We are an outside-broadcast company that flies cameras over sports grounds, and our own workshop builds and maintains the flying equipment.
We need a new carrier: the unit that hangs from four ropes above the field and aims a stabilised camera.

1. We need twelve a year. This is a premium product: steady pictures and safety come before price.
2. It hangs from our existing 4 mm aramid ropes, which run to pulleys at the corners of a square 250 m a side. Each rope pulls up to 1.2 kN. Two ropes have an optical fibre in the core, one for commands and one for the 3G-SDI picture.
3. The winches accelerate it at up to 4.5 m/s² in any direction. It must fly 80 m from the middle in every direction.
4. Flying mass is 34 kg at most, with the heaviest camera.
5. It carries 2/3-inch box cameras with 1/4-20 base threads. Camera, lens and accessories weigh from 4 to 6.5 kg. Crews change lenses on site and must be able to rebalance with hand tools.
6. The horizon stays level whatever the ropes do. The camera pans without end, rolls 50° each way, and tilts from straight down to 40° above level, at up to 360°/s.
7. It runs for four hours at a mean 120 W on our V-mount packs (14.4 V, 150 Wh, 1.05 kg).
8. It works outdoors in rain.
9. It flies above people. If a clamp that crews adjust works slack, nothing may fall.
10. For our transport cases it stands no taller than 1.7 m with the lens level, and the frame is no wider than 0.6 m, loose fibres aside. The camera head comes off as one unit.
11. The workshop is a small precision machine shop. There is no budget for moulds or dies, and two technicians do all the assembly.

---

**What the ropes and the camera ask**

With the carrier in mid-field and the ropes rising 12°, each rope pulls 34 × 9.81 / (4 sin 12°) = 400 N. The rope fittings are sized for the full 1.2 kN. Upward acceleration makes every kilogram weigh 14.3 N. Acceleration sideways and partly downward turns the apparent pull by up to asin(4.5/9.81) = 27°, so the ropes' anchor may lean that far while the camera must not.

**Decisions**

1. **Hang the load at its centre of gravity.** The ropes meet between two uprights, with the batteries above and the camera head below. Four packs, 4.2 kg, sit 706 mm above the pivot and nearly balance a 6.5 kg camera 495 mm below it (2,970 against 3,220 kg mm). The alternative is a plain mast with the packs beside the head, 206 mm below the pivot. Sideways acceleration would then add 4.2 × 0.912 × 4.5 = 17 N m, more than the 16 N m rated for an axis. The frame is 30 x 40 x 3 mm 6061 tube, and its open sides let the ropes out.

2. **Rebalance by sliding, not by ballast.** A camera 2.5 kg heavier would need 2.5 × 495 / 706 = 1.8 kg of ballast on top, which the mass limit forbids. Instead, two split sliders clamp on the uprights against engraved scales, with 50 mm of travel each way. The heaviest camera uses nearly all of the downward travel. If the crew forgets, the error costs 2.5 × 0.495 × 4.5 = 5.6 N m, which the drives can hold.

3. **A cross, not a ring, between ropes and frame.** Take a 30 mm thick ring of 190 mm radius, pitched 40°. Its top stands about 117 mm above the pivot in the quarter where a rope passes at about 98 mm. Two beams lapped into a cross below the pivot leave those quarters free.
   - At the lap the long beam is 20 mm high. With 203 N at each end and the screw holes deducted, it sees about 29 MPa.
   - Each axis turns in two 6001 bearings and has rubber-buffered stops at ±40°.
   - Two geared servos per axis, one at each end, give 16 N m together and 24 at peak. The couplings take 20 N m each against a servo's peak of 12. Gear play is acceptable here because the head corrects what remains.

4. **End each rope on a drum.** A knot or thimble would bend the fibre sharply. The drum bends it at 33 mm radius. After 5.5 turns at a wet friction of 0.07, only 1,200 × e^(−2.42) = 107 N reaches the potted stopper, through which the fibre runs unsqueezed.
   - The rope leaves in line with the drum's eye. The 20 x 5 mm tang lies 5 mm to one side and sees about 84 MPa. It is 7075, which yields at about six times that; 6061 would yield at about three times.
   - Each toggle swivels on an 8 mm shoulder screw held in both flanges of the hub. With the rope level the screw bends at about 105 MPa. A rope 12° up also tips the toggle, with 1,200 × sin 12° × 0.026 = 6.5 N m. At the same height 80 m out toward a corner, the nearest rope rises 21°, which makes that 11 N m, so this is the link to watch.
   - The swivels stand only 22 mm from the hub's axis. This is compact but soft in yaw: 4 × 392 × 0.022 = 34 N m/rad, so a steady 2 N m of pan torque turns the frame about 3.3°, and a sudden kick swings it up to twice as far, 6.6°. The gyro on the camera cradle has to take that out.

5. **Direct drive for pan, roll and tilt.** At 60 mm focal length the picture is about 9° wide, so 0.1° of gear play would shift it 1%. One cartridge, with a 70 mm frameless motor of 1.25 N m (2 at peak), serves all three axes.
   - It is strong enough only because the axes are balanced: 1 mm of error on the 10.1 kg cradle costs 0.14 N m. The camera therefore slides ±20 mm along and ±9 mm across, the brass weights move on a ladder of holes, and the pan arm slides 10 mm.
   - Roll loads its bearings most: 11.8 kg hang at most 197 mm ahead of a pair 37 mm apart. That puts up to 1.1 kN on the front 6805, whose static rating is near 2.9 kN.
   - Pan has a slip ring. Roll and tilt have stops, and loose wires twist in their 16 mm shaft bores.

6. **A one-sided yoke.** A two-sided fork would be stiffer, but the mass budget has no room for a second arm. The open cable way makes the yoke soft in twist: at rest, the cradle's 17 N m over 80 mm of the leg behind the camera, at a torsion constant near 11,000 mm⁴, gives about 0.3°, and upward acceleration raises that to 0.4°. The gyro sits on the cradle, beyond that flex.

7. **Back up every sliding clamp.**
   - Screw heads on the uprights stop the sliders. The upper ones stand in a row of nuts 12 mm apart, so that crews can set them close above the sliders; set screws close the free nuts against rain. One slider alone grips with 4 × 5 kN × 2 × 0.15 = 6 kN against about 400 N.
   - Two keeper screws reach into closed slots in the arm tube.
   - A top screw in a closed opening holds the camera if its dovetail jaws slacken, provided that the camera has a 1/4-20 thread on top.
   - The controller box, which also slides for balance, hangs on screws in closed slots, inside hood and bowl.
   - A split pin through each trim weight crosses the heads of its two screws, so that they can't back out. Each move takes a fresh pin.

8. **Power, signals and rain.** Four hours at 120 W is 480 Wh. Three packs hold 450 Wh, so there are four, as two 28.8 V strings fused separately. A second controller is a cold spare. The head's cables run inside the left upright. The fibres loop loosely from the ropes to couplers on the uprights. Sponge gaskets, a hood with a bowl, and a two-part cover over the pan housing are meant to keep rain out.

**Making twelve a year without moulds**

- **Frame:** sawn tube, slotted and drilled. Milled corners plug 34 mm into the tubes and have open cable ways, so the loom is laid round the bends rather than threaded.
- **Beams, blocks, yoke, arm and cheeks:** 6061, milled from few sides, with rounded pocket corners for the cutter. One shape of bearing block serves all four places.
- **Drive cartridges:** turned. Each bearing shield's seat and pilot are cut in one chucking, and the stainless shafts' bearing seats are ground.
- **Hood and bowl:** 0.8 mm 5052, spun, so both are round with generous radii.
- **Plates and panels:** laser-cut 5052. The battery walls have one fold.
- **Rain cover:** PA12, printed as two like halves.

**Assembly and service**

1. Pin the hub to its shaft. Add toggles, bearings, servos and the lapped cross.
2. Fit the sliders with their axles, then the uprights, with their stop nuts and plugs already in, and the slider caps.
3. Close the frame with its rails and corners. Lay the loom, then add platform, battery walls and controller box.
4. Build the head from the pan housing outward. Tighten each ring nut, then drill and pin it to its shaft. Mount and balance the camera.
5. Bolt on the head with four 3/8-inch screws, plug it in and close the rain cover.
6. Attach ropes and fibres, fit the packs, bowl and hood, and set the sliders by their scales and the stop screws close above them.

For service, two screws free the hood over the packs. With the rain cover off and the cables unplugged, the same four screws release the head.

**Check against the brief**

1. Twelve a year: suits the processes chosen. Cost: not costed.
2. Rope pull of 1.2 kN: stresses as above, but the shoulder screws' bending with the toggle tipped is still to be worked out; a pull test at 21° must then prove them. Fibre links: to be tested.
3. Flying 80 m out: met on paper for rope angle, but missed under full acceleration at right angles to the line from the middle. The worst rope stands 18° from the frame's plane, and the limit is 15°. A full pan kick of up to 6.6° would overrun the difference. The controller therefore caps pan torque at 0.3 N m beyond 45 m from the middle, and halves each limit while the carrier accelerates downward, which nearly halves the ropes' hold. At 80 m they hold the frame with about 27 N m/rad, so even a start with a badly timed stop turns it no more than 4 × 0.3 / 27 = 0.044 rad, or 2.5°. At 45 m, with 32 N m/rad and the full 2 N m, that is 14° of the 15° left. The cap slows pans, and pans repeated in step with the swing could still build it up, so both are to be tested. The arm must be set for the camera in use, since so little torque can't hold an unbalanced head against sideways acceleration. Acceleration at right angles to the line from the middle turns the frame too, as the ropes then pull unevenly on the hub. At 80 m, with the pulleys 177 m from the middle, that is 34 × 4.5 × 0.022 × 80 / 177 = 1.5 N m, which turns it 1.5 / 27 = 0.056 rad, or 3.2°, and up to twice as far if sudden. This alone overruns the difference, and at 45 m it adds 1.5° to 3° to the 14°. The ropes need more room beside the uprights; how much, and how to make it, is to be worked out. Straight across the frame the limit comes at 91 m, so the frame is rigged to suit the ground. Rope ends less than about 25° from the frame's plane would meet the cross before the 40° stop. The lean at which they touch is to be worked out against the 27° needed; if it is less, the beams or rope ends must be reshaped. Lean at the edges is then to be tested.
4. Mass of 34 kg: estimated at 33.9 kg before the changes listed at the end, so with no real margin; to be weighed with them. Where to save whatever they add beyond 0.1 kg is to be worked out.
5. Cameras of 4 to 6.5 kg, balanced by hand: met by calculation for pan, where the arm's 10 mm of slide spans the balance of 3.9 to 6.5 kg. The frame has only about 2 mm of slide to spare, and 0.1 kg more on the cradle takes 0.1 × 495 / 28 = 1.8 mm of that, so its balance, like that of pan, must be checked with the lanyard and the longer yoke on. Tilt with a heavy lens is missed: the slide shifts 6.5 kg by only 20 mm, and one more trim weight, 0.4 kg, would break the mass limit. The slide offsets 2.5 kg of extra lens only 6.5 × 20 / 2.5 = 52 mm ahead of the tilt axis, barely past the lens mount. It must grow, and the yoke with it, which adds mass; the length is to be worked out, with the camera's rear still clear of the pan hub, and tested.
6. Level horizon: ±40° of travel covers the 27° lean, except perhaps at the edges, as under 3; control is to be tested.
   - Pan is endless and roll is ±60°: met.
   - Tilt: met with the 14 x 4.3 lens. The stops, 145° either side of level, leave straight down free, and the controller stops it 45° up, short of the rain cover; longer lenses need checking.
   - 360°/s: to be tested. At about 0.3 kg m², 2 N m takes some 0.9 s to reach it, and the 0.3 N m allowed far out some 6 s.
7. Four hours: met on paper, 600 / 120 = 5 h with fresh packs.
8. Rain: to be tested.
9. Slack clamps: met on paper for the four sliding clamps, which all have a catch, while one slider still grips. The brief names only base threads, though, so the buyer must say whether every camera has the top thread too; any without it needs another catch, which isn't in the model yet. With both slack, the frame drops onto its stop screws. Over the whole travel of 100 mm, 28 × 14.3 × 0.1 = 40 J, stopped within 2 mm, would put 10 kN on each M5 screw, and about 6 kN shears it. Set in the nearest free nut, the screws let it drop less than 12 mm, which with the 2 mm of stopping puts at most 28 × 14.3 × 0.014 / 0.002 / 2 = 1.4 kN on each; this needs a drop test. Met on paper for the trim weights too: threadlocker alone, renewed at each move, could let their screws out, but the split pin stops them within 0.4 mm, and they have 7 mm of thread. Missed for the lens, which hangs on its locking ring alone, and for the lens hood, which hangs on its clamp. A short wire lanyard must tie both to the cradle, clear of the pan hub; where it can hold each lens without slipping off or hindering its rings is to be worked out.
10. Size: met, 1.52 m tall and 530 mm wide over the clamp screws. Head off as a unit: met.
11. No moulds or dies: met; the spun hood and bowl need only a turned former each. Assembly time for two technicians: not costed.

Two clearances are tight by choice, to keep the carrier short. The cross passes the rain cover by about 3 mm with the sliders right down, and the cradle passes the pan hub by about 3 to 5 mm. Both must be checked on the first unit, with the lanyard on.

Two changes aren't in the model below yet and hold up its release: the lanyard for lens and lens hood, and the longer camera slide, with only 0.1 kg left for them. Needed before flights to the edges: more room for the ropes beside the uprights and, if the rope ends touch the cross within 27° of lean, reshaped beams or rope ends. Needed before flying any camera without a top thread: another catch for it.

design.py (build123d, millimetres) builds the pieces and their assembly, and ends with product, the parts list, where each made piece names the folder of its shop programs. Part 1 of 4:

FILE: design.py
"""Dolly of a four-rope stadium camera: rope hub, motorised cardan, frame, battery drum, three-axis head."""
import functools
from math import asin, copysign, cos, degrees, hypot, radians, sin, tan

from build123d import *


PX, NX, PY, NY, PZ, NZ = (1, 0, 0), (-1, 0, 0), (0, 1, 0), (0, -1, 0), (0, 0, 1), (0, 0, -1)
PITCH = {2: 0.4, 3: 0.5, 4: 0.7, 5: 0.8, 6: 1, 6.35: 1.27, 9.525: 1.5875}
CLEAR = {2: 2.2, 3: 3.4, 4: 4.5, 5: 5.5, 6: 6.6, 6.35: 6.8, 9.525: 10}
SINK = {3: 6.8, 4: 9, 5: 11.2, 6.35: 13.4}
UNC_QUARTER, UNC_3_8 = 6.35, 9.525  # 1/4-20 UNC camera thread, 3/8-16 UNC head thread
LEAD_IN, EDGE_BREAK = 0.5, 0.3


def polar(r, angles, centre=(0, 0)):
    return [(centre[0] + r * cos(radians(a)), centre[1] + r * sin(radians(a))) for a in angles]


def grid(us, vs):
    return [(u, v) for u in us for v in vs]


def both(v):
    return (v, -v)


DIAGONALS = (45, 135, 225, 315)

# Frame; heights count from the cardan's centre
FLYING_HEIGHT = 653
TUBE_W, TUBE_D, TUBE_WALL, TUBE_R = 30, 40, 3, 2
POST_X, RAIL_LOW, RAIL_HIGH = 235, -185, 605
CORNER_LEG, CORNER_BEVEL, CORNER_GUSSET = 35, 35, 8
SPIGOT, SPIGOT_PLAY, SPIGOT_SCREWS = 34, 0.4, (45, 60)
DUCT_W, DUCT_DEPTH, CORNER_LID, LOOM_Y = 13, 24, 3, 2  # cable way through the corners
CORNER_FACE = TUBE_D / 2 - TUBE_WALL - SPIGOT_PLAY
CORNER_LID_SCREWS = [(-11, 29), (-29, 11)]
RAIL_BOLT_X, RAIL_BOLT_Y, NUT_BAR, RAIL_WINDOW = 48, 10, (20, 33, 10), (70, 162, 26)
RAIL_BOLTS = grid(both(RAIL_BOLT_X), both(RAIL_BOLT_Y))
SCALE_W, SCALE_T, SCALE_FROM, SCALE_LENGTH, SCALE_STEP = 14, 1, RAIL_LOW + 72, 290, 5
BALANCE_DOWN, BALANCE_UP = 50, 50  # with the sliders right down, the full 6.5 kg payload is in balance
STOP_X, STOP_HEAD, STOP_PITCH, RIVET_NUT, RIVET_NUT_L, NUT_PLUG_L = 7, 8.5, 12, 7, 9, 5
BUTTON_Z, BUTTON_D, SOCKET_Z, SOCKET_D = 260, 12, 128, 12
COUPLER_Z, COUPLER_OUT, COUPLER_SCREWS, FIBRE_SLOT = 400, 8, both(12), (465, 535, 12)
FIBRE, FIBRE_Z, FIBRE_SLOPE, GROMMET_GRIP, GROMMET_SLIT = 2, 488, 20, 0.5, 14  # the fibre leaves its grommet downward
SPONGE, GASKET = 1.5, 1  # closed-cell EPDM gaskets, free and fitted
HEAD_PLATE, HEAD_SCREWS = (120, 132, 6), grid(both(30), both(45))
HEAD_Z = RAIL_LOW - TUBE_W / 2 - HEAD_PLATE[2]

# Drum
DECK_Z, DECK_D, DECK_T, DECK_WINDOW = RAIL_HIGH + TUBE_W / 2, 298, 4, (66, 132, 30)
DECK_LIGHTS = [[(6, 74, 6), (84, 74, 6), (68, 114, 10), (6, 136, 6)], [(103, 24, 6), (136, 24, 6), (121, 66, 6), (103, 66, 6)]]  # in each quarter
SHELL = 0.8
HOOD_Z, HOOD_R, HOOD_BAND, HOOD_TOP_R, HOOD_SHOULDER, HOOD_H, HOOD_CROWN, HOOD_EDGE = DECK_Z - 6, 170, 36, 149, 236, 251, 45, 26
BOWL_R, BOWL_BAND, BOWL_WAIST_R, BOWL_WAIST, BOWL_FOOT_R, BOWL_H, BOWL_EDGE = HOOD_R - 1.5, 22, 152, 32, 150, 75, 28
RAIL_NOTCH, HOOD_NOTCH, BOWL_NOTCH = TUBE_D + 1, DECK_Z - HOOD_Z + 0.5, TUBE_W + 0.5
RIM_BLOCK, RIM_BLOCK_SCREWS, RIM_FOOT, RIM_POST, RIM_SCREW_Z = (34, 22, 16), [(-28, 6), (-28, -6)], 8, 16, 11
WALL_Y, WALL_T, WALL_L, WALL_H, WALL_FOOT, WALL_R = 40, 3, 190, 140, 26, 4  # battery frame
WALL_SCREWS, WALL_LIGHTS = [(x, 19) for x in (-80, 0, 80)], [(10, 39, 18, 112), (53, 81, 18, 112)]
MOUNT, MOUNT_X, MOUNT_Z, MOUNT_SCREWS = (80, 12, 100), 58, 62, grid(both(30), both(36))  # V-mount plates, with 20 for fingers between the packs
BATTERY, BATTERY_RISE = (96, 52, 146), 20  # V-mount pack
BOX_Z, BOX_L, BOX_H, BOX_SIDE, GROOVE, PANEL_T, SHEET_T = 84, 120, 76, 8, 2.5, 2, 1.5  # controller box
CARD_Z, SHEET_Z, PANEL_SCREW_Z, BOX_SCREWS, BOX_SLIDE = (8, 31, 54), (1.5, 72.5), (18, 64), grid(both(35), [43]), 15
BOX_POCKETS, BOX_POCKET_DEPTH = [(-47, 47, 6, 36), (-47, 47, 50, 70)], 4
CARD_L, CARD_W, PCB = BOX_L - 0.4, 2 * (WALL_Y - BOX_SIDE + GROOVE) - 0.4, 1.6
PEG, PEGS = 3, {"Micro-Fit 2": [(4.6, 0)], "Micro-Fit 4": [(4.6, 0)], "RJ45": grid([10.8], both(5.7)), "plain RJ45": grid([7.6], both(5.7))}  # back from the edge, aside
NANO_PEG, NANO_PEGS = 1.7, grid([3.2], both(3.75))  # Nano-Fit socket of four poles: back from its mouth, aside
WINDOW = {"RJ45": (18, 16), "plain RJ45": (18, 16), "Micro-Fit 4": (14, 13), "Micro-Fit 2": (11, 13), "XH 4": (16, 9), "XH 2": (11, 9), "lever": (11, 10), "lamps": (8, 5)}
POWER_PORTS = {"battery": (-1, 20, "Micro-Fit 4"), "controllers": (-1, 0, "Micro-Fit 2"), "head": (-1, -18, "Micro-Fit 2"), "button": (1, 2, "XH 2"), "aux": (1, 20, "XH 4"), "lamp": (1, -12, "lamps")}
CONTROLLER_PORTS = {"supply": (-1, 0, "Micro-Fit 2"), "toggle": (-1, -18, "lever"), "lan": (1, -22, "RJ45"), "motors": (1, -4, "Micro-Fit 4"), "sensor": (1, 13, "XH 4"), "lamps": (1, 27, "lamps")}
LAN_SWITCH, LAN_SWITCH_SCREWS = (60, 72, 28), grid(both(22), both(29))
CONVERTER, CONVERTER_Z, UNIT_SCREWS = (56, 36, 30), 56, grid([0], both(9))
SENSOR, TIE_MOUNT = (32, 14, 28), (9, 9, 4.4)

# Cardan
CROSS_LEAN = -3
BEAM, BEAM_TOP, LONG_BEAM, SHORT_BEAM, SEAT_DEPTH, LAP = 30, -30, 205, 125, 2, 10
LAP_SCREWS, FOOT_SCREWS = grid(both(8), both(8)), both(8)
FOOT_Y = BEAM_TOP - SEAT_DEPTH
BLOCK_T, BLOCK_R, BRACKET_T = 12, 20, 8
LONG_BLOCK, LONG_BRACKET, SHORT_BLOCK, SHORT_BRACKET = 193, 153, 34, 96  # the face of each that looks at its servo
PIVOT_BEARING = (12, 28, 8, 17.1)  # 6001: bore, outside, width, inner ring
SEAT_PLAY, JOURNAL_GRIP = 0.02, 0.01  # outer rings are bonded in G6 bores, inner rings pressed on journals ground to m5
CARDAN_SWING, BUFFER_Z, BUFFER_PIN, BUFFER_D, BUFFER_L, HORN, HORN_W = 40, 31, 8, 12, 10, 36, 9  # end stops of both axes
HUB_DOWEL, SLIDER_DOWEL, DOWEL_OUT = 70, 24, 12
PIVOT_JOURNAL = PIVOT_BEARING[0] + JOURNAL_GRIP
GEARHEAD_D, GEARHEAD_L, GEARHEAD_PILOT, GEARHEAD_SCREWS = 32, 32, 19, polar(13, range(0, 360, 45))  # eight M3 grip with 18 N m, against a servo's peak of 12
SERVO, SERVO_SHAFT, SERVO_SHAFT_L, SERVO_PORT, SERVO_PORT_Y, M8_NOSE = (40, 36, 60), 8, 23, 48, -8, 6
COUPLING_D, COUPLING_L, COUPLING_Z, FLAT_L = 28, 26, 12, 12
SERVO_PULL = 12  # a servo slides back this far in its seat to leave the coupling
SLIDER_H, SLIDER_W, SLIDER_WAIST, SLIDER_EAR, SLIDER_BACK, CAP_BACK, CLAMP_GAP = 80, 64, 50, 16, 29, 25, 2
SLIDER_PLAY = 0.5
SLIDER_SCREWS = grid(both(26), both(32))
AXLE_FLANGE, AXLE_FLANGE_T, AXLE_SEAT, AXLE_ROOT, AXLE_ROOT_L, AXLE_L, AXLE_SCREWS = 38, 4, 19.5, 16, 10.5, 35.5, polar(13, DIAGONALS)
HUB_STEM, HUB_FLAT, HUB_R, HUB_WAIST, HUB_FLANGE_Z, HUB_FLANGE, HUB_GAP = 14, 12, 32, 10, 56, 7.5, 20
HUB_SHAFT_L, HUB_PIN, HUB_PIN_L, SPACER_D = 138, 5, 26, 16
SWIVELS, SWIVEL_Z, PIN = polar(22, DIAGONALS), HUB_FLANGE_Z + HUB_FLANGE + HUB_GAP / 2, 8
SWIVEL_IN, SWIVEL_OUT = 30, 40  # a toggle's swing from its diagonal: toward the frame's plane, until rope and fibre near the upright, and away from it
SWIVEL_SWINGS = 2 * [(-SWIVEL_IN, SWIVEL_OUT), (-SWIVEL_OUT, SWIVEL_IN)]
PIN_BUSH, PIN_BUSH_COLLAR, SWIVEL_BUSH_L, TANG_BUSH_L, END_PLAY = 10, (15, 1), 9.5, 5, 0.2  # flanged plain bushes
TOGGLE_L, TOGGLE_W, TOGGLE_H = 26, 20, HUB_GAP - 2 * PIN_BUSH_COLLAR[1] - END_PLAY
ROPE, ROPE_BEARINGS, ROPE_RISES, ROPE_DRAWN = 4, (52, 113, 243, 308), (12, 12, 15, 13), 950
WRAPS, WRAP_PITCH = 5.5, ROPE + 0.1  # wet, at a friction of 0.07, the turns leave 110 N of a 1.2 kN pull for the stopper
TANG_T, TANG_R, TANG_SIDE, EYE_W, EYE_L, DRUM_X, DRUM_R, DRUM_BORE, DRUM_RIM, DRUM_W, DRUM_LID = 5, 10, 2.5, 8.4, 34, 76, 31, 25, 36, 27.5, 3
DRUM_Y, DRUM_END = DRUM_R + ROPE / 2, TANG_SIDE - DRUM_W
DRUM_SCREWS = polar(28, (90, 210, 330))
TAIL, TAIL_CLAMP, TAIL_SCREWS, TAIL_GAP = (40, -DRUM_Y), (16, 22, 11), grid([0], both(7.5)), 0.5  # on the drum's flange
STOPPER_D, STOPPER_NECK, STOPPER_HEAD, STOPPER_HEAD_L, STOPPER_COLLAR, STOPPER_CUP, STOPPER_CUP_L = 8, TAIL_CLAMP[0] + 0.1, 11, 12, 2, 6, 22
SPLICE_Z = STOPPER_HEAD_L + 8  # the rope's core stands out of the stopper

# Direct-drive cartridge of pan, roll and tilt
CAN_R, CAN_BORE, CAN_L, CAN_SCREWS, LID_R = 42, 35, 42, polar(38.5, DIAGONALS), 38.5
HEAD_BEARING = (25, 37, 7, 28.8)  # 6805
BUSH_D, BUSH_L = 10, 7  # ribbed rubber bush where leads pass a wall
SHIELD_T, SHIELD_PILOT, LIP_R, ABUTMENT = 3, 2, 17, 28
SHIM = 0.5  # picked in steps of 0.01 to preload the bearings, so that the ring nut can be drawn tight
STATOR_Z, STATOR_L, STATOR_BORE, ROTOR_L = 5.5, 28, 23, 20
FLANGE_R, FLANGE_T, FLANGE_Z, FLANGE_PILOT, FLANGE_SCREWS = 24, 6, 49, 11, polar(18, DIAGONALS)
SHAFT_BORE, SHAFT_END, NUT_THREAD, NUT_R, NUT_T = 8, -7.5, 24, 16, 5
DRIVER_Z, DRIVER_R, DRIVER_HOLE, DRIVER_SCREWS, LEAD_HOLE = -10, 33.5, 8, polar(29, (90, 210, 330)), (0, -27)
RING_SCREWS, CAVITY, BUS_IN_X, BUS_OUT_X = grid([0], both(12.5)), 22, 31, -19.5
MAGNET_D, MAGNET_T, MAGNET_Z, ENCODER_R = 48, 4.5, -8, 26  # the sensor faces the ring just outside its rim, in 81 mT along the radius and 41 across
LOCK_PIN, LOCK_PIN_Z = 2, -4.8
COLLAR_R, COLLAR_T, COLLAR_H, GREASE_GROOVES, GREASE_R = FLANGE_R + 0.3, 2, 6, [(44, 45), (46, 47)], FLANGE_R - 0.8  # greased labyrinth round the shaft's flange
ROLL_SWING, TILT_SWING, LIMIT_R, LIMIT_PIN, LIMIT_PIN_L, LIMIT_BUFFER = 60, 145, 31, 6, 12, 9  # a pin on the output meets two buffers on the housing
LIMIT_TOUCH = 2 * degrees(asin((LIMIT_PIN + LIMIT_BUFFER) / 4 / LIMIT_R))
ROLL_FINGER, TILT_FINGER = 247, 263  # where that pin stands with the camera level
ROLL_LIMITS, TILT_LIMITS = (polar(LIMIT_R, [finger + a for a in both(swing + LIMIT_TOUCH)]) for finger, swing in ((ROLL_FINGER, ROLL_SWING), (TILT_FINGER, TILT_SWING)))

# Head; x along the level lens, y to the camera's left, origin on the roll axis, ARM_SET behind the pan axis
PAN_POSE, TILT_POSE = 159, 24
PAN_BOX, PAN_WALL, PAN_ROOF, PAN_SEAT, PAN_CORE, PAN_FLOOR, PAN_LID = (196, 132, 46), 3, 5, 26, 44, 2, 3
PAN_FLOOR_SCREWS = grid(both(89), both(57))
HEAD_BOARD, HEAD_BOARD_AT, HEAD_BOARD_SCREWS = (48, 84), (-70, -8, -11), [(19, 37), (19, -37), (-19, 37), (-19, -37)]
HEAD_PORTS, BNC_AT = {"control": (-1, -18, "RJ45"), "camera": (-1, 2, "plain RJ45"), "power": (-1, 21, "Micro-Fit 2")}, (42, -30)
COVER_L, COVER_W, COVER_NOSE, COVER_KNEE, COVER_Z, COVER_WALL, COVER_LUG = 178, 90, 50, 90, (-58.5, 9), 2.5, 78
COVER_ROOF, COVER_LIP, COVER_RIB, COVER_DRAINS = (46, 62, 17.5), 4.5, 3, grid([150], both(25))
RAIL_SEAL, RAIL_SEAL_FITTED = 3, 2
ARM_NEAR, ARM_SLIDE, ARM_SET = 1, 10, 4  # the arm slides from the balance of 3.9 kg about the pan axis to that of 6.5 kg; as set, either stays within the rated torque, but the cap on pan torque far from the middle needs the arm set for the camera in use
DROP, ARM_TUBE, ARM_TUBE_WALL, ARM_TUBE_L = 196, 30, 3, 130
PAN_HUB_H, PAN_HUB_R, SADDLE, SADDLE_SCREWS = 36, 26, (-95, -50), grid((-65, -87), both(20.5))
SADDLE_SPLIT, CAP_END = 0.5, 3  # the hub ends at the saddle's split, and the cradle's weights swing under it; the cap shuts the tube's mouth
WELL_Z, CABLE_WAY, CABLE_WAY_Z, PAN_SCREW_Z = 2.5, 11, 8.5, 7.5
KEEPER_X, KEEPER_Z, KEEPER_SLOT = -76, 6, 5.2  # two screws reach into closed slots of the tube, and hold it if the saddle slackens
ROLL_Z = HEAD_Z - PAN_SEAT - FLANGE_Z - PAN_HUB_H / 2 - DROP
ARM_W, ARM_FRONT, ROLL_X, ARM_WALL, ARM_FLOOR, TUBE_PILOT = 52, -180, -190, 5, 6, 3
ARM_BACK = ROLL_X - CAVITY
TUBE_SEAT = TUBE_PILOT + 0.4  # the pilot only centres the tube, and its flange bears
SOCKET_T, SOCKET_L, SOCKET_R, SOCKET_SCREWS = 6, 36, 17.5, polar(21.5, DIAGONALS)
ARM_LID, ARM_PANEL, ARM_PANEL_W, CHEVRON_Z, CHEVRON_PITCH = 2, 4, 42, 24, 34
ARM_LID_SCREWS, ARM_PANEL_SCREWS, ARM_EDGE_SCREWS = polar(LID_R, (0, 180, 270)), grid(both(16), [DROP]), grid(both((ARM_W - ARM_WALL) / 2), (60, 105, 150))
YOKE_X, YOKE_W, YOKE_H, YOKE_R, YOKE_START, YOKE_EDGE = ROLL_X + FLANGE_Z, CAVITY, 38, 61, -26, 3
YOKE_DUCT, YOKE_DUCT_DEPTH, YOKE_DUCT_FROM, YOKE_DUCT_TO, YOKE_LID = 11, 26, 22, -55, 2
TILT_X, TILT_Y, FORK, FORK_H, FORK_SCREWS, TILT_LID = 45, 118, (-78, -48), 52, (-71, -54), 4
YOKE_LID_SCREWS = [(YOKE_X + YOKE_W / 2, 0), (-42, TILT_Y + YOKE_W / 2)]
TILT_LID_SCREWS, TILT_LID_TAIL = polar(LID_R, (0, 105, 255)), 7 - FORK[1]  # cover and gasket lap over the end of the yoke

# Cradle
POISE_X, POISE_Y, POISE_Z = POISE = (5, 5, -14)  # its centre of gravity with camera, lens and weights, where roll and tilt cross
LENS_Y, LENS_Z, CAGE_W, CHEEK_T = -18, -8, 146, 7
CHEEK_X, CHEEK_Z, PLATE_T = (-132, 60), (-80, 62), 8
CHEEK_LEFT, CHEEK_RIGHT = LENS_Y + CAGE_W / 2, LENS_Y - CAGE_W / 2
CHEEK_BOSS = POISE_Y + TILT_Y - FLANGE_Z - CHEEK_LEFT
BASE_X, BASE_SCREWS, BRIDGE_X, BRIDGE_SCREWS = (-58, 55), (-46, -2, 42), (-122, -30), (-100, -42)
DOVETAIL_X, DOVETAIL_W, DOVETAIL_FLANK, JAW_L, JAW_W, JAW_SCREWS = (-72, 50), 60, 6, 70, 18, grid(both(22), [11])
CAMERA_SLIDE, CAMERA_SHIFT, JAW_STEP, TOP_PLATE = 20, 9, 3, (16, 52, 3)  # for balance, each way: along the dovetail, and sideways with its jaws
CAMERA_X, CAMERA_W, CAMERA_Z, CAMERA_SCREWS, CAMERA_TOP_SCREW = (-110, 55), 110, (-64, 53), (-45, 20), -90
WEIGHT, WEIGHT_X, WEIGHT_Z, WEIGHT_SCREWS = (44, 48, 22), -108, (18, -54), grid(both(11), [0])
WEIGHT_SINK, WEIGHT_PIN, WEIGHT_PIN_Z = 10, (2.3, 50), WEIGHT[2] - 3.6  # a split pin crosses the heads of both screws
WEIGHT_LADDER = range(-54, 31, 12)  # the weights move up and down by these holes, and on the left cheek they stack on longer screws behind a heavy lens
HOOD_FRONT, HOOD_REAR, HOOD_MOUTH = 305, 228, (140, 112)
B4_D, B4_LUGS, B4_LUG_T, B4_PIN, B4_THREAD, B4_BOSS = 42, 52, 3, 23.5, 58, 5  # B4 2/3 inch breech-lock bayonet
GYRO_BOX, GYRO_AT, GYRO_FLOOR, GYRO_LID = (80, 56, 26), (20, -85.5), 6, 2
GYRO_SCREWS, GYRO_LID_SCREWS, GYRO_HOLE = grid(both(24), [-19]), grid(both(36.5), both(20)), (0, -20)
GYRO_BOARD, GYRO_BOARD_Y, GYRO_BOARD_SCREWS, GYRO_PORT, GYRO_BUS = (62, 38), 5, [(27, -15), (-27, -15), (27, 15), (-27, 15)], -14, (3, -8)
HEAT_PAD, HEAT_PAD_AT, HEAT_PAD_FITTED = (14, 17, 1), (-13, -7.5), 0.8  # under the 12 V converter
SKIRT_T, SKIRT_X, SKIRT_HOLE, POUCH_X, POUCH_Z, SWING_R = 1, (-122, -64), 8, -12, -85, 157
SKIRT = [(-32, 53.5, 0), (51, 53.5, 11), (51, -119, 60), (30, -170, 18), (-48, -154, 80), (-87, -94, 70), (-87, 53.5, 11), (-34, 53.5, 0)]  # y, z, radius


# ---------------------------------------------------------------- features
_features = []


def piece(make):
    """Builds a piece once, and keeps its holes, seats and turned outline for the programs that make it."""
    @functools.cache
    @functools.wraps(make)
    def built():
        _features.clear()
        part = make()
        built.features = list(_features)
        return part
    return built


def at_x(x, points): return [(x, y, z) for y, z in points]
def at_y(y, points): return [(x, y, z) for x, z in points]
def at_z(z, points): return [(x, y, z) for x, y in points]
def plane_x(x): return Plane.YZ.offset(x)
def plane_y(y): return Plane.XZ.offset(-y)  # extrudes toward -y
def plane_z(z): return Plane.XY.offset(z)


def patch(u0, u1, v0, v1, r=0, mode=Mode.ADD):
    """A rectangle of the open sketch, from edge to edge."""
    with Locations(((u0 + u1) / 2, (v0 + v1) / 2)):
        RectangleRounded(abs(u1 - u0), abs(v1 - v0), r, mode=mode) if r else Rectangle(abs(u1 - u0), abs(v1 - v0), mode=mode)


def discs(points, r, mode=Mode.ADD):
    with Locations(*points):
        Circle(r, mode=mode)


def outline(corners, close=True):
    """A line through corners (u, v) or (u, v, radius)."""
    points, stops = [Vector(*c[:2]) for c in corners], []
    for k, (here, c) in enumerate(zip(points, corners)):
        if len(c) > 2 and c[2]:
            a, b = (points[k - 1] - here).normalized(), (points[(k + 1) % len(points)] - here).normalized()
            half = radians(a.get_angle(b)) / 2
            stops.append([here + a * (c[2] / tan(half)), here + (a + b).normalized() * (c[2] / sin(half) - c[2]), here + b * (c[2] / tan(half))])
        else:
            stops.append([here])
    edges = []
    for k, stop in enumerate(stops):
        if len(stop) == 3:
            edges.append(Edge.make_three_point_arc(*stop))
        if close or k + 1 < len(stops):
            edges.append(Edge.make_line(stop[-1], stops[(k + 1) % len(stops)][0]))
    return Wire(edges)


def shape(corners, mode=Mode.ADD):
    """A face of the open sketch through corners (u, v) or (u, v, radius)."""
    face = Face(outline(corners))
    add(face if face.normal_at().Z > 0 else -face, mode=mode)


def turned(profile, plane=Plane.XY, mode=Mode.ADD):
    """Revolves (radius, z) corners about the plane's z."""
    add(plane * Solid.revolve(Plane.XZ * Face(outline(profile)), 360, Axis.Z), mode=mode)
    _features.append({"kind": "profile", "points": profile})


def rod(d, z0, z1, bore=0, plane=Plane.XY, mode=Mode.ADD):
    turned([(bore / 2, z0), (d / 2, z0), (d / 2, z1), (bore / 2, z1)], plane, mode)


def holes(points, out, d, depth, blind=False, counterbore=None, sink=0, thread=None, ream=False):
    """Drilled holes, from points on a face that looks along out. A blind one ends in the drill's point."""
    r = d / 2
    side = [(r, 0)]
    if counterbore:
        side = [(counterbore[0] / 2, 0), (counterbore[0] / 2, -counterbore[1]), (r, -counterbore[1])]
    elif sink:
        side = [(sink / 2, 0), (r, r - sink / 2)]
    elif thread:
        side = [(thread[0] / 2, 0), (thread[0] / 2, -thread[1])] + [(r, -thread[1])] * blind
    foot = [(r, -depth)] * (blind or not thread) + [(0, -depth - blind * r / tan(radians(70)))]
    tool = Solid.revolve(Plane.XZ * Face(outline([(0, 0), *side, *foot])), 360, Axis.Z)
    add([Plane(p, z_dir=out) * tool for p in points], mode=Mode.SUBTRACT)
    _features.append({"kind": "hole", "points": points, "out": out, "d": d, "depth": depth, "blind": blind, "counterbore": counterbore, "sink": sink, "thread": thread, "ream": ream})


def tapped(points, out, size, depth, blind=True):
    holes(points, out, round(size - PITCH[size], 1), depth + blind * 3 * PITCH[size], blind, thread=(size, depth, PITCH[size]))


def seat(point, out, d, depth):
    """A bored seat with its lead-in."""
    side = [(0, 0), (d / 2 + LEAD_IN, 0), (d / 2, -LEAD_IN), (d / 2, -depth), (0, -depth)]
    add(Plane(point, z_dir=out) * Solid.revolve(Plane.XZ * Face(outline(side)), 360, Axis.Z), mode=Mode.SUBTRACT)
    _features.append({"kind": "seat", "points": [point], "out": out, "d": d, "depth": depth})


def port(y, z, kind, mode=Mode.SUBTRACT):
    """The window for a socket on a board whose parts stand on z; a negative z hangs them downward."""
    w, h = WINDOW[kind]
    way = 1 if z > 0 else -1
    patch(y - w / 2, y + w / 2, z - way, z + way * (h - 1), 1.6, mode)


# ---------------------------------------------------------------- frame
def tube_section(plane, across, deep):
    with BuildSketch(plane) as section:
        RectangleRounded(across, deep, TUBE_R)
        Rectangle(across - 2 * TUBE_WALL, deep - 2 * TUBE_WALL, mode=Mode.SUBTRACT)
    return section.sketch


STOP_Z = (-SLIDER_H / 2 - BALANCE_DOWN - STOP_HEAD / 2, SLIDER_H / 2 + BALANCE_UP + STOP_HEAD / 2)
STOP_NUTS = [STOP_Z[0]] + [STOP_Z[1] - STOP_PITCH * k for k in range(int((BALANCE_UP + BALANCE_DOWN) / STOP_PITCH) + 1)]
STOP_SET = (STOP_Z[0], min(z for z in STOP_NUTS if z > (SLIDER_H + STOP_HEAD) / 2))  # the upper stop screw stands in the first free nut above the slider
STOP_FREE = [z for z in STOP_NUTS if z not in STOP_SET]
STOP_DROP = STOP_SET[1] - (SLIDER_H + STOP_HEAD) / 2


def upright(side):
    low, high, inner, inward = RAIL_LOW + CORNER_LEG, RAIL_HIGH - CORNER_LEG, -side * TUBE_W / 2, (-side, 0, 0)
    section = tube_section(plane_z(low), TUBE_W, TUBE_D)
    with BuildPart() as p:
        extrude(section, high - low)
        with BuildSketch(plane_x(inner)):
            patch(*both(FIBRE_SLOT[2] / 2), *FIBRE_SLOT[:2], 5)
        extrude(amount=side * TUBE_WALL, mode=Mode.SUBTRACT)
        holes(at_y(-TUBE_D / 2, [(0, z) for s in SPIGOT_SCREWS for z in (RAIL_LOW + s, RAIL_HIGH - s)]), NY, CLEAR[6], TUBE_WALL)
        holes(at_y(TUBE_D / 2, grid([-side * STOP_X], STOP_NUTS)), PY, RIVET_NUT, TUBE_WALL, sink=RIVET_NUT + 1)
        tapped(at_x(inner, grid(COUPLER_SCREWS, [COUPLER_Z])), inward, 3, TUBE_WALL, blind=False)
        if side > 0:
            holes([(0, TUBE_D / 2, BUTTON_Z)], PY, BUTTON_D - 1, TUBE_WALL, thread=(BUTTON_D, TUBE_WALL, 1))
            holes([(inner, 0, SOCKET_Z)], inward, SOCKET_D - 1, TUBE_WALL, thread=(SOCKET_D, TUBE_WALL, 1))
    return p.part


@piece
def make_right_upright():
    return upright(1)


@piece
def make_left_upright():
    return upright(-1)


@piece
def make_fibre_grommet():
    """Sponge that fills the upright's slot. It is split below the fibre, and the slot squeezes it shut."""
    low, high, width = FIBRE_SLOT
    with BuildPart() as p:
        with BuildSketch():
            patch(*both(width / 2 + GROMMET_GRIP), low - GROMMET_GRIP, high + GROMMET_GRIP, 5 + GROMMET_GRIP)
            with Locations((0, FIBRE_Z)):
                SlotOverall(GROMMET_SLIT, FIBRE, rotation=90, mode=Mode.SUBTRACT)
            patch(-0.2, 0.2, low - 1, FIBRE_Z, mode=Mode.SUBTRACT)
        extrude(amount=TUBE_WALL)
    return p.part


@piece
def make_rail():
    section = tube_section(Plane.YZ, TUBE_D, TUBE_W)
    with BuildPart() as p:
        extrude(section, POST_X - CORNER_LEG, both=True)
        with BuildSketch(plane_z(TUBE_W / 2)):
            for s in both(1):
                patch(s * RAIL_WINDOW[0], s * RAIL_WINDOW[1], *both(RAIL_WINDOW[2] / 2), 6)
        extrude(amount=-TUBE_WALL, mode=Mode.SUBTRACT)
        holes(at_y(-TUBE_D / 2, [(x, 0) for s in SPIGOT_SCREWS for x in both(POST_X - s)]), NY, CLEAR[6], TUBE_WALL)
        holes(at_z(TUBE_W / 2, RAIL_BOLTS), PZ, CLEAR[5], TUBE_WALL)
    return p.part


@piece
def make_nut_bar():
    """Lies inside a rail, so that the bolts clamp one wall and not the hollow."""
    with BuildPart() as p:
        with BuildSketch():
            RectangleRounded(*NUT_BAR[:2], 2)
        extrude(amount=-NUT_BAR[2])
        chamfer(p.edges().group_by(Axis.Z)[-1], 1)
        tapped(at_z(0, grid([0], both(RAIL_BOLT_Y))), PZ, 5, NUT_BAR[2], blind=False)
    return p.part


def corner_outline():
    h, leg = TUBE_W / 2, CORNER_LEG
    shape([(h, leg), (h, CORNER_BEVEL - h, 2), (h - CORNER_BEVEL, -h, 2), (-leg, -h), (-leg, h), (-h - CORNER_GUSSET, h, 8), (-h, h + CORNER_GUSSET, 8), (-h, leg)])


@piece
def make_corner():
    half, tip = (TUBE_W - SPIGOT_PLAY) / 2 - TUBE_WALL, CORNER_LEG + SPIGOT
    peg = [(half, CORNER_LEG), (half, tip - 2), (half - 1, tip), (1 - half, tip), (-half, tip - 2), (-half, CORNER_LEG)]
    with BuildPart() as p:
        with BuildSketch(plane_y(CORNER_FACE)):
            corner_outline()
        extrude(amount=CORNER_FACE + TUBE_D / 2)
        with BuildSketch(plane_y(CORNER_FACE)):
            shape(peg)
            shape([(-z, x) for x, z in peg])
        extrude(amount=CORNER_FACE + TUBE_D / 2 - TUBE_WALL)
        with BuildSketch(plane_y(CORNER_FACE)):
            d = DUCT_W / 2
            shape([(d, tip), (d, -d, CORNER_LEG + d), (-tip, -d), (-tip, d), (-d, d, CORNER_LEG - d), (-d, tip)])
        extrude(amount=DUCT_DEPTH, mode=Mode.SUBTRACT)
        floor = TUBE_D / 2 - TUBE_WALL
        tapped(at_y(-floor, [q for s in SPIGOT_SCREWS for q in ((0, s), (-s, 0))]), NY, 6, floor + CORNER_FACE - DUCT_DEPTH, blind=False)
        tapped(at_y(CORNER_FACE, CORNER_LID_SCREWS), PY, 3, 7)
    return p.part


@piece
def make_corner_cover():
    with BuildPart() as p:
        with BuildSketch():
            corner_outline()
            discs(CORNER_LID_SCREWS, CLEAR[3] / 2, Mode.SUBTRACT)
        extrude(amount=CORNER_LID)
    return p.part


SCALE_TICKS = [((x, 1 - SCALE_W / 2), (x, 3 if k % 2 == 0 else -1)) for k, x in enumerate(range(SCALE_STEP, SCALE_LENGTH, SCALE_STEP))]


@piece
def make_scale():
    with BuildPart() as p:
        with BuildSketch():
            patch(0, SCALE_LENGTH, *both(SCALE_W / 2), 1)
        extrude(amount=SCALE_T)
        with BuildSketch(plane_z(SCALE_T)):
            for (x, y0), (_, y1) in SCALE_TICKS:
                patch(x - 0.1, x + 0.1, y0, y1)
        extrude(amount=-0.3, mode=Mode.SUBTRACT)
    return p.part


@piece
def make_head_plate():
    with BuildPart() as p:
        with BuildSketch():
            RectangleRounded(*HEAD_PLATE[:2], 10)
            discs(HEAD_SCREWS, CLEAR[UNC_3_8] / 2, Mode.SUBTRACT)
        extrude(amount=HEAD_PLATE[2])
        holes(at_z(0, RAIL_BOLTS), NZ, CLEAR[5], HEAD_PLATE[2], sink=SINK[5])
    return p.part


# ---------------------------------------------------------------- drum
HOOD_BLOCKS = [Rot(0, 0, a) * Pos(HOOD_R - SHELL, 0, DECK_T) for a in (0, 180)]
BOWL_BLOCKS = [Rot(0, 0, a) * Pos(BOWL_R - SHELL, 0, 0) * Rot(180, 0, 0) for a in DIAGONALS]
WALLS = [Rot(0, 0, a) * Pos(0, WALL_Y, DECK_T) for a in (0, 180)]


def plan_of(places, points):
    return [tuple((at * Pos(*q)).position)[:2] for at in places for q in points]


@piece
def make_platform():
    with BuildPart() as p:
        with BuildSketch():
            Circle(DECK_D / 2)
            for s in both(1):
                patch(s * DECK_WINDOW[0], s * DECK_WINDOW[1], *both(DECK_WINDOW[2] / 2), 8, Mode.SUBTRACT)
            for light, (sx, sy) in grid(DECK_LIGHTS, grid(both(1), both(1))):
                shape([(sx * x, sy * y, r) for x, y, r in light], Mode.SUBTRACT)
            discs(plan_of(BOWL_BLOCKS, RIM_BLOCK_SCREWS), CLEAR[4] / 2, Mode.SUBTRACT)
        extrude(amount=DECK_T)
        holes(at_z(DECK_T, RAIL_BOLTS), PZ, CLEAR[5], DECK_T, sink=SINK[5])
        holes(at_z(0, plan_of(HOOD_BLOCKS, RIM_BLOCK_SCREWS)), NZ, CLEAR[4], DECK_T, sink=SINK[4])
        holes(at_z(DECK_T, LAN_SWITCH_SCREWS), PZ, CLEAR[3], DECK_T)
        tapped(at_z(DECK_T, plan_of(WALLS, WALL_SCREWS)), PZ, 4, DECK_T, blind=False)
    return p.part


def hood_line(inset):
    """From the crown out to the rim, inset from the outer face."""
    return [(0, HOOD_H - inset), (HOOD_CROWN, HOOD_H - inset, 300 - inset), (HOOD_TOP_R - inset, HOOD_SHOULDER - 0.85 * inset, HOOD_EDGE - inset), (HOOD_R - inset, HOOD_BAND, 200 - inset), (HOOD_R - inset, 0)]


def bowl_line(inset):
    """Its rim flares out to stand inside the hood's."""
    return [(0, BOWL_H - inset), (BOWL_FOOT_R - inset, BOWL_H - inset, BOWL_EDGE - inset), (BOWL_WAIST_R - inset, BOWL_WAIST - 0.55 * inset, 8 + inset),
            (BOWL_R - inset, BOWL_BAND - 0.55 * inset, 8 - inset), (BOWL_R - inset, 0)]


def spun_shell(line, radius, notch, screw_z, screw_angles, drain=0):
    with BuildPart() as p:
        turned(line(0) + line(SHELL)[::-1])
        with BuildSketch():
            Rectangle(3 * radius, RAIL_NOTCH)
        extrude(amount=notch, mode=Mode.SUBTRACT)
        for x, y in polar(1, screw_angles):
            holes([(radius * x, radius * y, screw_z)], (x, y, 0), CLEAR[4], 2 * SHELL)
        if drain:  # for rain that runs in along the rail
            holes([(0, 0, line(0)[0][1])], PZ, drain, SHELL)
    return p.part


@piece
def make_hood():
    return spun_shell(hood_line, HOOD_R, HOOD_NOTCH, DECK_Z + DECK_T + RIM_SCREW_Z - HOOD_Z, (0, 180))


@piece
def make_bowl():
    return spun_shell(bowl_line, BOWL_R, BOWL_NOTCH, RIM_SCREW_Z, DIAGONALS, drain=CLEAR[4])


@piece
def make_rim_block():
    length, width, height = RIM_BLOCK
    with BuildPart() as p:
        with BuildSketch():
            patch(-length, 5, *both(width / 2), 3)
            discs([(-BOWL_R + 2 * SHELL, 0)], BOWL_R - 2 * SHELL, Mode.INTERSECT)
        extrude(amount=height)
        with BuildSketch(plane_z(RIM_FOOT)):
            patch(-length, -RIM_POST, *both(width / 2))
        extrude(amount=height, mode=Mode.SUBTRACT)
        tapped(at_z(RIM_FOOT, RIM_BLOCK_SCREWS), PZ, 4, RIM_FOOT, blind=False)
        tapped([(0, 0, RIM_SCREW_Z)], PX, 4, 11)
    return p.part


@piece
def make_battery_wall():
    t = WALL_T
    with BuildPart() as p:
        with BuildSketch(Plane.YZ):
            shape([(0, WALL_H), (0, 0, WALL_R + t), (WALL_FOOT, 0), (WALL_FOOT, t), (t, t, WALL_R), (t, WALL_H)])
        extrude(amount=WALL_L / 2, both=True)
        fillet(p.edges().filter_by(Axis.Y).group_by(Axis.Z)[-1], 12)
        with BuildSketch(plane_y(t)):
            with Locations(*[(x, BOX_Z + z) for x, z in BOX_SCREWS]):
                SlotCenterToCenter(2 * BOX_SLIDE, CLEAR[4])
            discs([(m + x, MOUNT_Z + z) for m in both(MOUNT_X) for x, z in MOUNT_SCREWS if abs(m + x) > MOUNT_X], CLEAR[3] / 2)
            discs([(m, MOUNT_Z) for m in both(MOUNT_X - 12)] + [(x, CONVERTER_Z + z) for x, z in UNIT_SCREWS], CLEAR[3] / 2)
            for (x0, x1, z0, z1), s in grid(WALL_LIGHTS, both(1)):
                patch(s * x0, s * x1, z0, z1, 6)
        extrude(amount=t, mode=Mode.SUBTRACT)
        with BuildSketch():
            discs(WALL_SCREWS, CLEAR[4] / 2)
        extrude(amount=t, mode=Mode.SUBTRACT)
    return p.part


@piece
def make_box_side():
    """Its outer face lies on y = 0; boards and cover sheets slide in its grooves."""
    with BuildPart() as p:
        with BuildSketch(Plane.YZ):
            patch(-BOX_SIDE, 0, 0, BOX_H)
            for z in CARD_Z + SHEET_Z:
                patch(-BOX_SIDE, GROOVE - BOX_SIDE, z, z + 1.9, mode=Mode.SUBTRACT)
        extrude(amount=BOX_L / 2, both=True)
        with BuildSketch(plane_y(0)):
            for pocket in BOX_POCKETS:
                patch(*pocket, 7)
        extrude(amount=BOX_POCKET_DEPTH, mode=Mode.SUBTRACT)
        tapped(at_y(-BOX_SIDE, BOX_SCREWS), NY, 4, BOX_SIDE, blind=False)
        for s in both(1):
            tapped(at_x(s * BOX_L / 2, grid([-BOX_SIDE / 2], PANEL_SCREW_Z)), (s, 0, 0), 3, 8)
    return p.part


@piece
def make_box_sheet():
    with BuildPart() as p:
        with BuildSketch():
            RectangleRounded(CARD_L, CARD_W, 1)
            with GridLocations(12, 0, 7, 1):
                SlotOverall(44, 4, rotation=90, mode=Mode.SUBTRACT)
        extrude(amount=SHEET_T)
    return p.part


PANEL_SCREWS = grid(both(WALL_Y - BOX_SIDE / 2), PANEL_SCREW_Z)


def end_panel(end):
    with BuildPart() as p:
        with BuildSketch():
            patch(*both(WALL_Y - 0.3), 0, BOX_H, 2)
            discs(PANEL_SCREWS, CLEAR[3] / 2, Mode.SUBTRACT)
            for z, ports in zip(CARD_Z, (POWER_PORTS, CONTROLLER_PORTS, CONTROLLER_PORTS)):
                for side, y, kind in ports.values():
                    if side == end:
                        port(y, z + PCB, kind)
        extrude(amount=PANEL_T)
    return p.part


@piece
def make_front_panel():
    return end_panel(1)


@piece
def make_rear_panel():
    return end_panel(-1)


def pegs_of(length, ports):
    """Holes for the locating pegs of sockets that stand at a board's two ends."""
    return [(end * (length / 2 - back), y + aside) for end, y, kind in ports for back, aside in PEGS.get(kind, ())]


def bare_board(size, pegs, screws=(), small_pegs=()):
    with BuildPart() as p:
        with BuildSketch():
            RectangleRounded(*size, 2)
            discs(pegs, PEG / 2, Mode.SUBTRACT)
            if screws:
                discs(screws, 1.6, Mode.SUBTRACT)
            if small_pegs:
                discs(small_pegs, NANO_PEG / 2, Mode.SUBTRACT)
        extrude(amount=PCB)
    return p.part


@piece
def make_power_board():
    return bare_board((CARD_L, CARD_W), pegs_of(CARD_L, POWER_PORTS.values()))


@piece
def make_controller_board():
    return bare_board((CARD_L, CARD_W), pegs_of(CARD_L, CONTROLLER_PORTS.values()))


# ---------------------------------------------------------------- cardan
def slider_outline():
    w, n, h, e = SLIDER_W / 2, SLIDER_WAIST / 2, SLIDER_H / 2, SLIDER_H / 2 - SLIDER_EAR
    right = [(w, -h, 3), (w, -e, 1), (n, -e, 5.5), (n, e, 5.5), (w, e, 1), (w, h, 3)]
    shape(right + [(-y, -z, r) for y, z, r in right])


@piece
def make_slider():
    with BuildPart() as p:
        with BuildSketch(plane_x(-SLIDER_BACK)):
            slider_outline()
        extrude(amount=SLIDER_BACK - CLAMP_GAP / 2)
        Box(TUBE_W, TUBE_D + SLIDER_PLAY, SLIDER_H, mode=Mode.SUBTRACT)
        rod(AXLE_FLANGE + 0.4, -AXLE_SEAT, 0, plane=Plane.YZ, mode=Mode.SUBTRACT)
        seat((-AXLE_SEAT, 0, 0), PX, AXLE_ROOT, SLIDER_BACK - AXLE_SEAT)
        tapped(at_x(-SLIDER_BACK, AXLE_SCREWS), NX, 4, SLIDER_BACK - AXLE_SEAT, blind=False)
        holes([(-SLIDER_BACK, 0, BUFFER_Z)], NX, BUFFER_PIN, SLIDER_BACK - TUBE_W / 2, sink=BUFFER_PIN + 1, ream=True)
        tapped(at_x(-CLAMP_GAP / 2, SLIDER_SCREWS), PX, 5, 12)
    return p.part


@piece
def make_slider_cap():
    with BuildPart() as p:
        with BuildSketch(plane_x(CLAMP_GAP / 2)):
            slider_outline()
        extrude(amount=CAP_BACK - CLAMP_GAP / 2)
        Box(TUBE_W, TUBE_D + SLIDER_PLAY, SLIDER_H, mode=Mode.SUBTRACT)
        Box(TUBE_W + 2 * SCALE_T + 0.6, SCALE_W + 2, SLIDER_H, mode=Mode.SUBTRACT)
        holes(at_x(CLAMP_GAP / 2, SLIDER_SCREWS), NX, CLEAR[5], CAP_BACK - CLAMP_GAP / 2)
    return p.part


@piece
def make_stub_axle():
    r, root, rim, c = PIVOT_JOURNAL / 2, AXLE_ROOT / 2 - 0.01, AXLE_FLANGE / 2, LEAD_IN
    with BuildPart() as p:
        turned([(0, -AXLE_FLANGE_T), (rim, -AXLE_FLANGE_T), (rim, -c), (rim - c, 0), (root, 0), (root, AXLE_ROOT_L - c), (root - c, AXLE_ROOT_L), (r, AXLE_ROOT_L), (r, AXLE_L - c), (r - c, AXLE_L), (0, AXLE_L)])
        with BuildSketch(plane_z(AXLE_L)):  # flat for the coupling
            patch(-r, r, r - 1, r)
        extrude(amount=-FLAT_L, mode=Mode.SUBTRACT)
        holes(at_z(-AXLE_FLANGE_T, AXLE_SCREWS), NZ, CLEAR[4], AXLE_FLANGE_T, sink=SINK[4])
    return p.part


def beam(half, block, bracket, pockets, upper):
    """A bar along x with seats for two bearing blocks and two servo brackets. The long one lies in the short one's notch, so that the weight seats the lap."""
    low = BEAM_TOP - BEAM
    with BuildPart() as p:
        with BuildSketch(Plane.XZ):
            patch(*both(half), low, BEAM_TOP)
            patch(*both(BEAM / 2 + 0.05), low + LAP, low if upper else BEAM_TOP, mode=Mode.SUBTRACT)
            for middle, t in ((block, BLOCK_T), (bracket + copysign(SERVO_PULL / 2, bracket - block), BRACKET_T + SERVO_PULL)):
                for x in both(middle):
                    patch(x - t / 2 - 0.05, x + t / 2 + 0.05, FOOT_Y, BEAM_TOP, mode=Mode.SUBTRACT)
        extrude(amount=BEAM / 2, both=True)
        chamfer(p.edges().filter_by(Axis.Z).filter_by(lambda e: abs(e.center().X) > half - 0.01), EDGE_BREAK)
        with BuildSketch(plane_z(BEAM_TOP)):
            for (a, b), s in grid(pockets, both(1)):
                patch(s * a, s * b, *both(BEAM / 2 - 5), 6)
        extrude(amount=6 - BEAM, mode=Mode.SUBTRACT)
        holes([(s * (a + b) / 2, 0, low) for (a, b), s in grid(pockets, both(1))], NZ, CLEAR[4], 6)  # drains
        holes(at_z(low, grid(both(block), FOOT_SCREWS)), NZ, CLEAR[5], FOOT_Y - low, counterbore=(9.5, 8))
        holes(at_z(low, grid(both(bracket), FOOT_SCREWS)), NZ, CLEAR[4], FOOT_Y - low, counterbore=(8, 6))
        if upper:
            tapped(at_z(low + LAP, LAP_SCREWS), NZ, 5, 12)
        else:
            holes(at_z(low, LAP_SCREWS), NZ, CLEAR[5], LAP, sink=SINK[5])
    return p.part


@piece
def make_long_beam():
    return beam(LONG_BEAM, LONG_BLOCK + BLOCK_T / 2, LONG_BRACKET + BRACKET_T / 2, [(70, 135)], True)


@piece
def make_short_beam():
    return beam(SHORT_BEAM, SHORT_BLOCK - BLOCK_T / 2, SHORT_BRACKET - BRACKET_T / 2, [(42, 80)], False)


def pedestal():
    shape([(-BEAM / 2, FOOT_Y), (BEAM / 2, FOOT_Y), (BEAM / 2, FOOT_Y + 6, 8), (BLOCK_R, -10, 8), (BLOCK_R, BLOCK_R, BLOCK_R - 1), (-BLOCK_R, BLOCK_R, BLOCK_R - 1), (-BLOCK_R, -10, 8), (-BEAM / 2, FOOT_Y + 6, 8)])


@piece
def make_bearing_block():
    """The buffer of hub or slider swings between its two horns."""
    def horn(along, back):
        return tuple(Vector(BUFFER_D / 2 + back, along).rotate(Axis.Z, -CARDAN_SWING))[:2]

    right = [(BEAM / 2, FOOT_Y, 0), (BEAM / 2, FOOT_Y + 6, 8), (BLOCK_R, -10, 8), (*horn(HORN, HORN_W), 3), (*horn(HORN, 0), 1), (*horn(BLOCK_R / 2, 0), 0)]
    with BuildPart() as p:
        with BuildSketch() as s:
            shape(right + [(-x, y, r) for x, y, r in right[::-1]])
            Circle(BLOCK_R)
            fillet(s.vertices().filter_by(lambda v: abs(hypot(v.X, v.Y) - BLOCK_R) < 0.01), 4.5)
            Circle(PIVOT_BEARING[1] / 2 - 2, mode=Mode.SUBTRACT)
        extrude(amount=BLOCK_T)
        seat((0, 0, BLOCK_T), PZ, PIVOT_BEARING[1] + SEAT_PLAY, PIVOT_BEARING[2])
        tapped(at_y(FOOT_Y, grid(FOOT_SCREWS, [BLOCK_T / 2])), NY, 5, 12)
    return p.part


@piece
def make_servo_bracket():
    with BuildPart() as p:
        with BuildSketch():
            pedestal()
        extrude(amount=BRACKET_T)
        seat((0, 0, 0), NZ, GEARHEAD_PILOT, BRACKET_T)
        holes(at_z(0, GEARHEAD_SCREWS), NZ, CLEAR[3], BRACKET_T)
        tapped(at_y(FOOT_Y, grid(FOOT_SCREWS, [BRACKET_T / 2])), NY, 4, 10)
    return p.part


HUB_TOP = HUB_FLANGE_Z + 2 * HUB_FLANGE + HUB_GAP


@piece
def make_rope_hub():
    low, high = HUB_FLANGE_Z + HUB_FLANGE, HUB_TOP - HUB_FLANGE
    with BuildPart() as p:
        turned([(0, -HUB_STEM), (HUB_STEM - 1, -HUB_STEM), (HUB_STEM, 1 - HUB_STEM), (HUB_STEM, HUB_FLANGE_Z - 1.5), (HUB_STEM + 1.5, HUB_FLANGE_Z), (HUB_R - 1, HUB_FLANGE_Z), (HUB_R, HUB_FLANGE_Z + 1),
                (HUB_R, low), (HUB_WAIST, low), (HUB_WAIST, high), (HUB_R, high), (HUB_R, HUB_TOP - 1), (HUB_R - 1, HUB_TOP), (0, HUB_TOP)])
        with BuildSketch(Plane.YZ):
            for s in both(1):
                patch(s * HUB_FLAT, s * HUB_STEM * 2, -HUB_STEM, 12)
        extrude(amount=HUB_STEM, both=True, mode=Mode.SUBTRACT)
        holes([(0, HUB_FLAT, 0)], PY, PIVOT_BEARING[0], 2 * HUB_FLAT, sink=PIVOT_BEARING[0] + 1, ream=True)
        holes([(0, HUB_STEM, BUFFER_Z)], PY, BUFFER_PIN, 2 * HUB_STEM, ream=True)
        holes(at_z(HUB_TOP, SWIVELS), PZ, PIN, HUB_TOP - HUB_FLANGE_Z, sink=PIN + 1, ream=True)
        holes([(HUB_STEM, 0, 0)], PX, HUB_PIN, 2 * HUB_STEM, ream=True)
    return p.part


@piece
def make_hub_shaft():
    r, half, c = PIVOT_JOURNAL / 2, HUB_SHAFT_L / 2, LEAD_IN
    with BuildPart() as p:
        turned([(0, -half), (r - c, -half), (r, c - half), (r, half - c), (r - c, half), (0, half)])
        with BuildSketch(Plane.YZ):  # flats for the couplings
            for s in both(1):
                patch(r - 1, r, s * half, s * (half - FLAT_L))
        extrude(amount=r, both=True, mode=Mode.SUBTRACT)
        holes([(r, 0, 0)], PX, HUB_PIN, 2 * r, ream=True)
    return p.part


@piece
def make_hub_spacer():
    with BuildPart() as p:
        rod(SPACER_D, 0, SHORT_BLOCK - BLOCK_T - HUB_FLAT, PIVOT_BEARING[0] + 0.2)
    return p.part


@piece
def make_toggle():
    with BuildPart() as p:
        with BuildSketch():
            Circle(TOGGLE_W / 2)
            patch(0, TOGGLE_L, *both(TOGGLE_W / 2))
        extrude(amount=TOGGLE_H / 2, both=True)
        with BuildSketch(Plane.XZ):
            discs([(TOGGLE_L, 0)], TOGGLE_H / 2)
        extrude(amount=TOGGLE_W / 2, both=True)
        with BuildSketch():
            patch(TOGGLE_L - TANG_R - 3, 2 * TOGGLE_L, *both((EYE_W + END_PLAY) / 2 + PIN_BUSH_COLLAR[1]), 2.2)
        extrude(amount=TOGGLE_H, both=True, mode=Mode.SUBTRACT)
        holes([(0, 0, TOGGLE_H / 2)], PZ, PIN_BUSH, TOGGLE_H, sink=PIN_BUSH + 1, ream=True)
        holes([(TOGGLE_L, TOGGLE_W / 2, 0)], PY, PIN, TOGGLE_W, ream=True)
    return p.part

@piece
def make_rope_drum():
    """The rope's turns lie on the barrel; the eye stands in the line of the first, on z = 0."""
    centre, top, root = (DRUM_X, DRUM_Y), TANG_SIDE + TANG_T, TANG_R + 4
    with BuildPart() as p:
        with BuildSketch(plane_z(TANG_SIDE)):
            shape([(root, -TANG_R), (EYE_L, -TANG_R), (DRUM_X + DRUM_RIM, DRUM_Y - DRUM_RIM, DRUM_RIM), (DRUM_X + DRUM_RIM, DRUM_Y + DRUM_RIM, DRUM_RIM - 1),
                   (DRUM_X - DRUM_RIM, DRUM_Y + DRUM_RIM, DRUM_RIM - 1), (DRUM_X - DRUM_RIM, TANG_R, 10), (root, TANG_R)])
        extrude(amount=TANG_T)
        with BuildSketch():
            patch(-TANG_R, EYE_L, *both(TANG_R), TANG_R - 0.5)
        extrude(amount=EYE_W / 2, both=True)
        with BuildSketch(plane_z(TANG_SIDE)):
            discs([centre], DRUM_R)
        extrude(amount=-DRUM_W)
        with BuildSketch(plane_z(top)):
            discs([centre], DRUM_BORE)
        extrude(amount=DRUM_END - top, mode=Mode.SUBTRACT)
        holes([(0, 0, EYE_W / 2)], PZ, PIN_BUSH, EYE_W, sink=PIN_BUSH + 0.6, ream=True)
        tapped([(DRUM_X + x, DRUM_Y - y, DRUM_END) for x, y in DRUM_SCREWS], NZ, 3, 9)
    return p.part


@piece
def make_drum_flange():
    """Its lug holds the tail in the plane of the last turn, and has a window for the stopper's collar."""
    (x, y), length, width = TAIL, TAIL_CLAMP[0], TAIL_CLAMP[1] + 3
    with BuildPart() as p:
        with BuildSketch():
            Circle(DRUM_RIM)
            shape([(0, -DRUM_RIM + 1), (x - length / 2, y - width / 2, 6), (x + length / 2, y - width / 2, 3), (x + length / 2, y + width / 2, 6), (DRUM_RIM - 1, 0)])
            Circle(DRUM_BORE - 1, mode=Mode.SUBTRACT)
            discs(DRUM_SCREWS + [(x + u, y + v) for u, v in TAIL_SCREWS], CLEAR[3] / 2, Mode.SUBTRACT)
            patch(x - length / 2 - STOPPER_COLLAR - 1, x - length / 2, y - STOPPER_D / 2 - 0.5, y + STOPPER_D / 2 + 0.5, 0.5, mode=Mode.SUBTRACT)
        extrude(amount=DRUM_LID)
    return p.part


@piece
def make_tail_clamp():
    """Stands clear of the flange, so that its screws squeeze the stopper's neck; the stopper's head bears on its end."""
    with BuildPart() as p:
        with BuildSketch(plane_z(TAIL_GAP)):
            RectangleRounded(*TAIL_CLAMP[:2], 3)
        extrude(amount=TAIL_CLAMP[2])
        with BuildSketch(Plane.YZ):
            patch(*both(STOPPER_D / 2 + 0.05), 0, STOPPER_D)
        extrude(amount=TAIL_CLAMP[0] / 2, both=True, mode=Mode.SUBTRACT)
        tapped(at_z(TAIL_GAP, TAIL_SCREWS), NZ, 3, TAIL_CLAMP[2], blind=False)
    return p.part


@piece
def make_tail_stopper():
    """The rope's yarns are spread in its cup and potted in epoxy; the fibre runs on through the middle, unsqueezed."""
    r, head, bore, nose, c = STOPPER_D / 2, STOPPER_HEAD / 2, ROPE + 0.2, -STOPPER_NECK - STOPPER_COLLAR, LEAD_IN
    with BuildPart() as p:
        turned([(bore / 2, nose), (head - c, nose), (head, nose + c), (head, -STOPPER_NECK), (r, -STOPPER_NECK), (r, 0), (head, 0),
                (head, STOPPER_HEAD_L - c), (head - c, STOPPER_HEAD_L), (bore / 2, STOPPER_HEAD_L)])
        holes([(0, 0, STOPPER_HEAD_L)], PZ, STOPPER_CUP, STOPPER_CUP_L, blind=True)
        holes([(0, 0, nose)], NZ, bore, 2, sink=STOPPER_CUP)
    return p.part


# ---------------------------------------------------------------- drive cartridge
FRONT_BEARING_Z, REAR_BEARING_Z = CAN_L - HEAD_BEARING[2], -SHIELD_PILOT


@piece
def make_motor_housing():
    """It has the buffers' holes for both roll and tilt. Moved to the free hole, the upper tilt buffer stops a long lens 44 degrees above level."""
    r, c, step, top = (HEAD_BEARING[1] + SEAT_PLAY) / 2, LEAD_IN, STATOR_Z + STATOR_L, CAN_L + COLLAR_H
    with BuildPart() as p:
        turned([(CAN_BORE + c, SHIELD_T), (CAN_R - c, SHIELD_T), (CAN_R, SHIELD_T + c), (CAN_R, CAN_L - c), (CAN_R - c, CAN_L),
                (COLLAR_R + COLLAR_T, CAN_L), (COLLAR_R + COLLAR_T, top), (COLLAR_R + c, top), (COLLAR_R, top - c), (COLLAR_R, CAN_L), (r + c, CAN_L), (r, CAN_L - c), (r, FRONT_BEARING_Z),
                (LIP_R, FRONT_BEARING_Z), (LIP_R, step), (CAN_BORE, step), (CAN_BORE, SHIELD_T + c)])
        holes(at_z(CAN_L, CAN_SCREWS), PZ, 4.3, CAN_L - SHIELD_T)
        holes(at_z(CAN_L, ROLL_LIMITS + TILT_LIMITS), PZ, LIMIT_PIN, LIMIT_PIN_L / 2, blind=True, sink=LIMIT_PIN + 0.6)
    return p.part
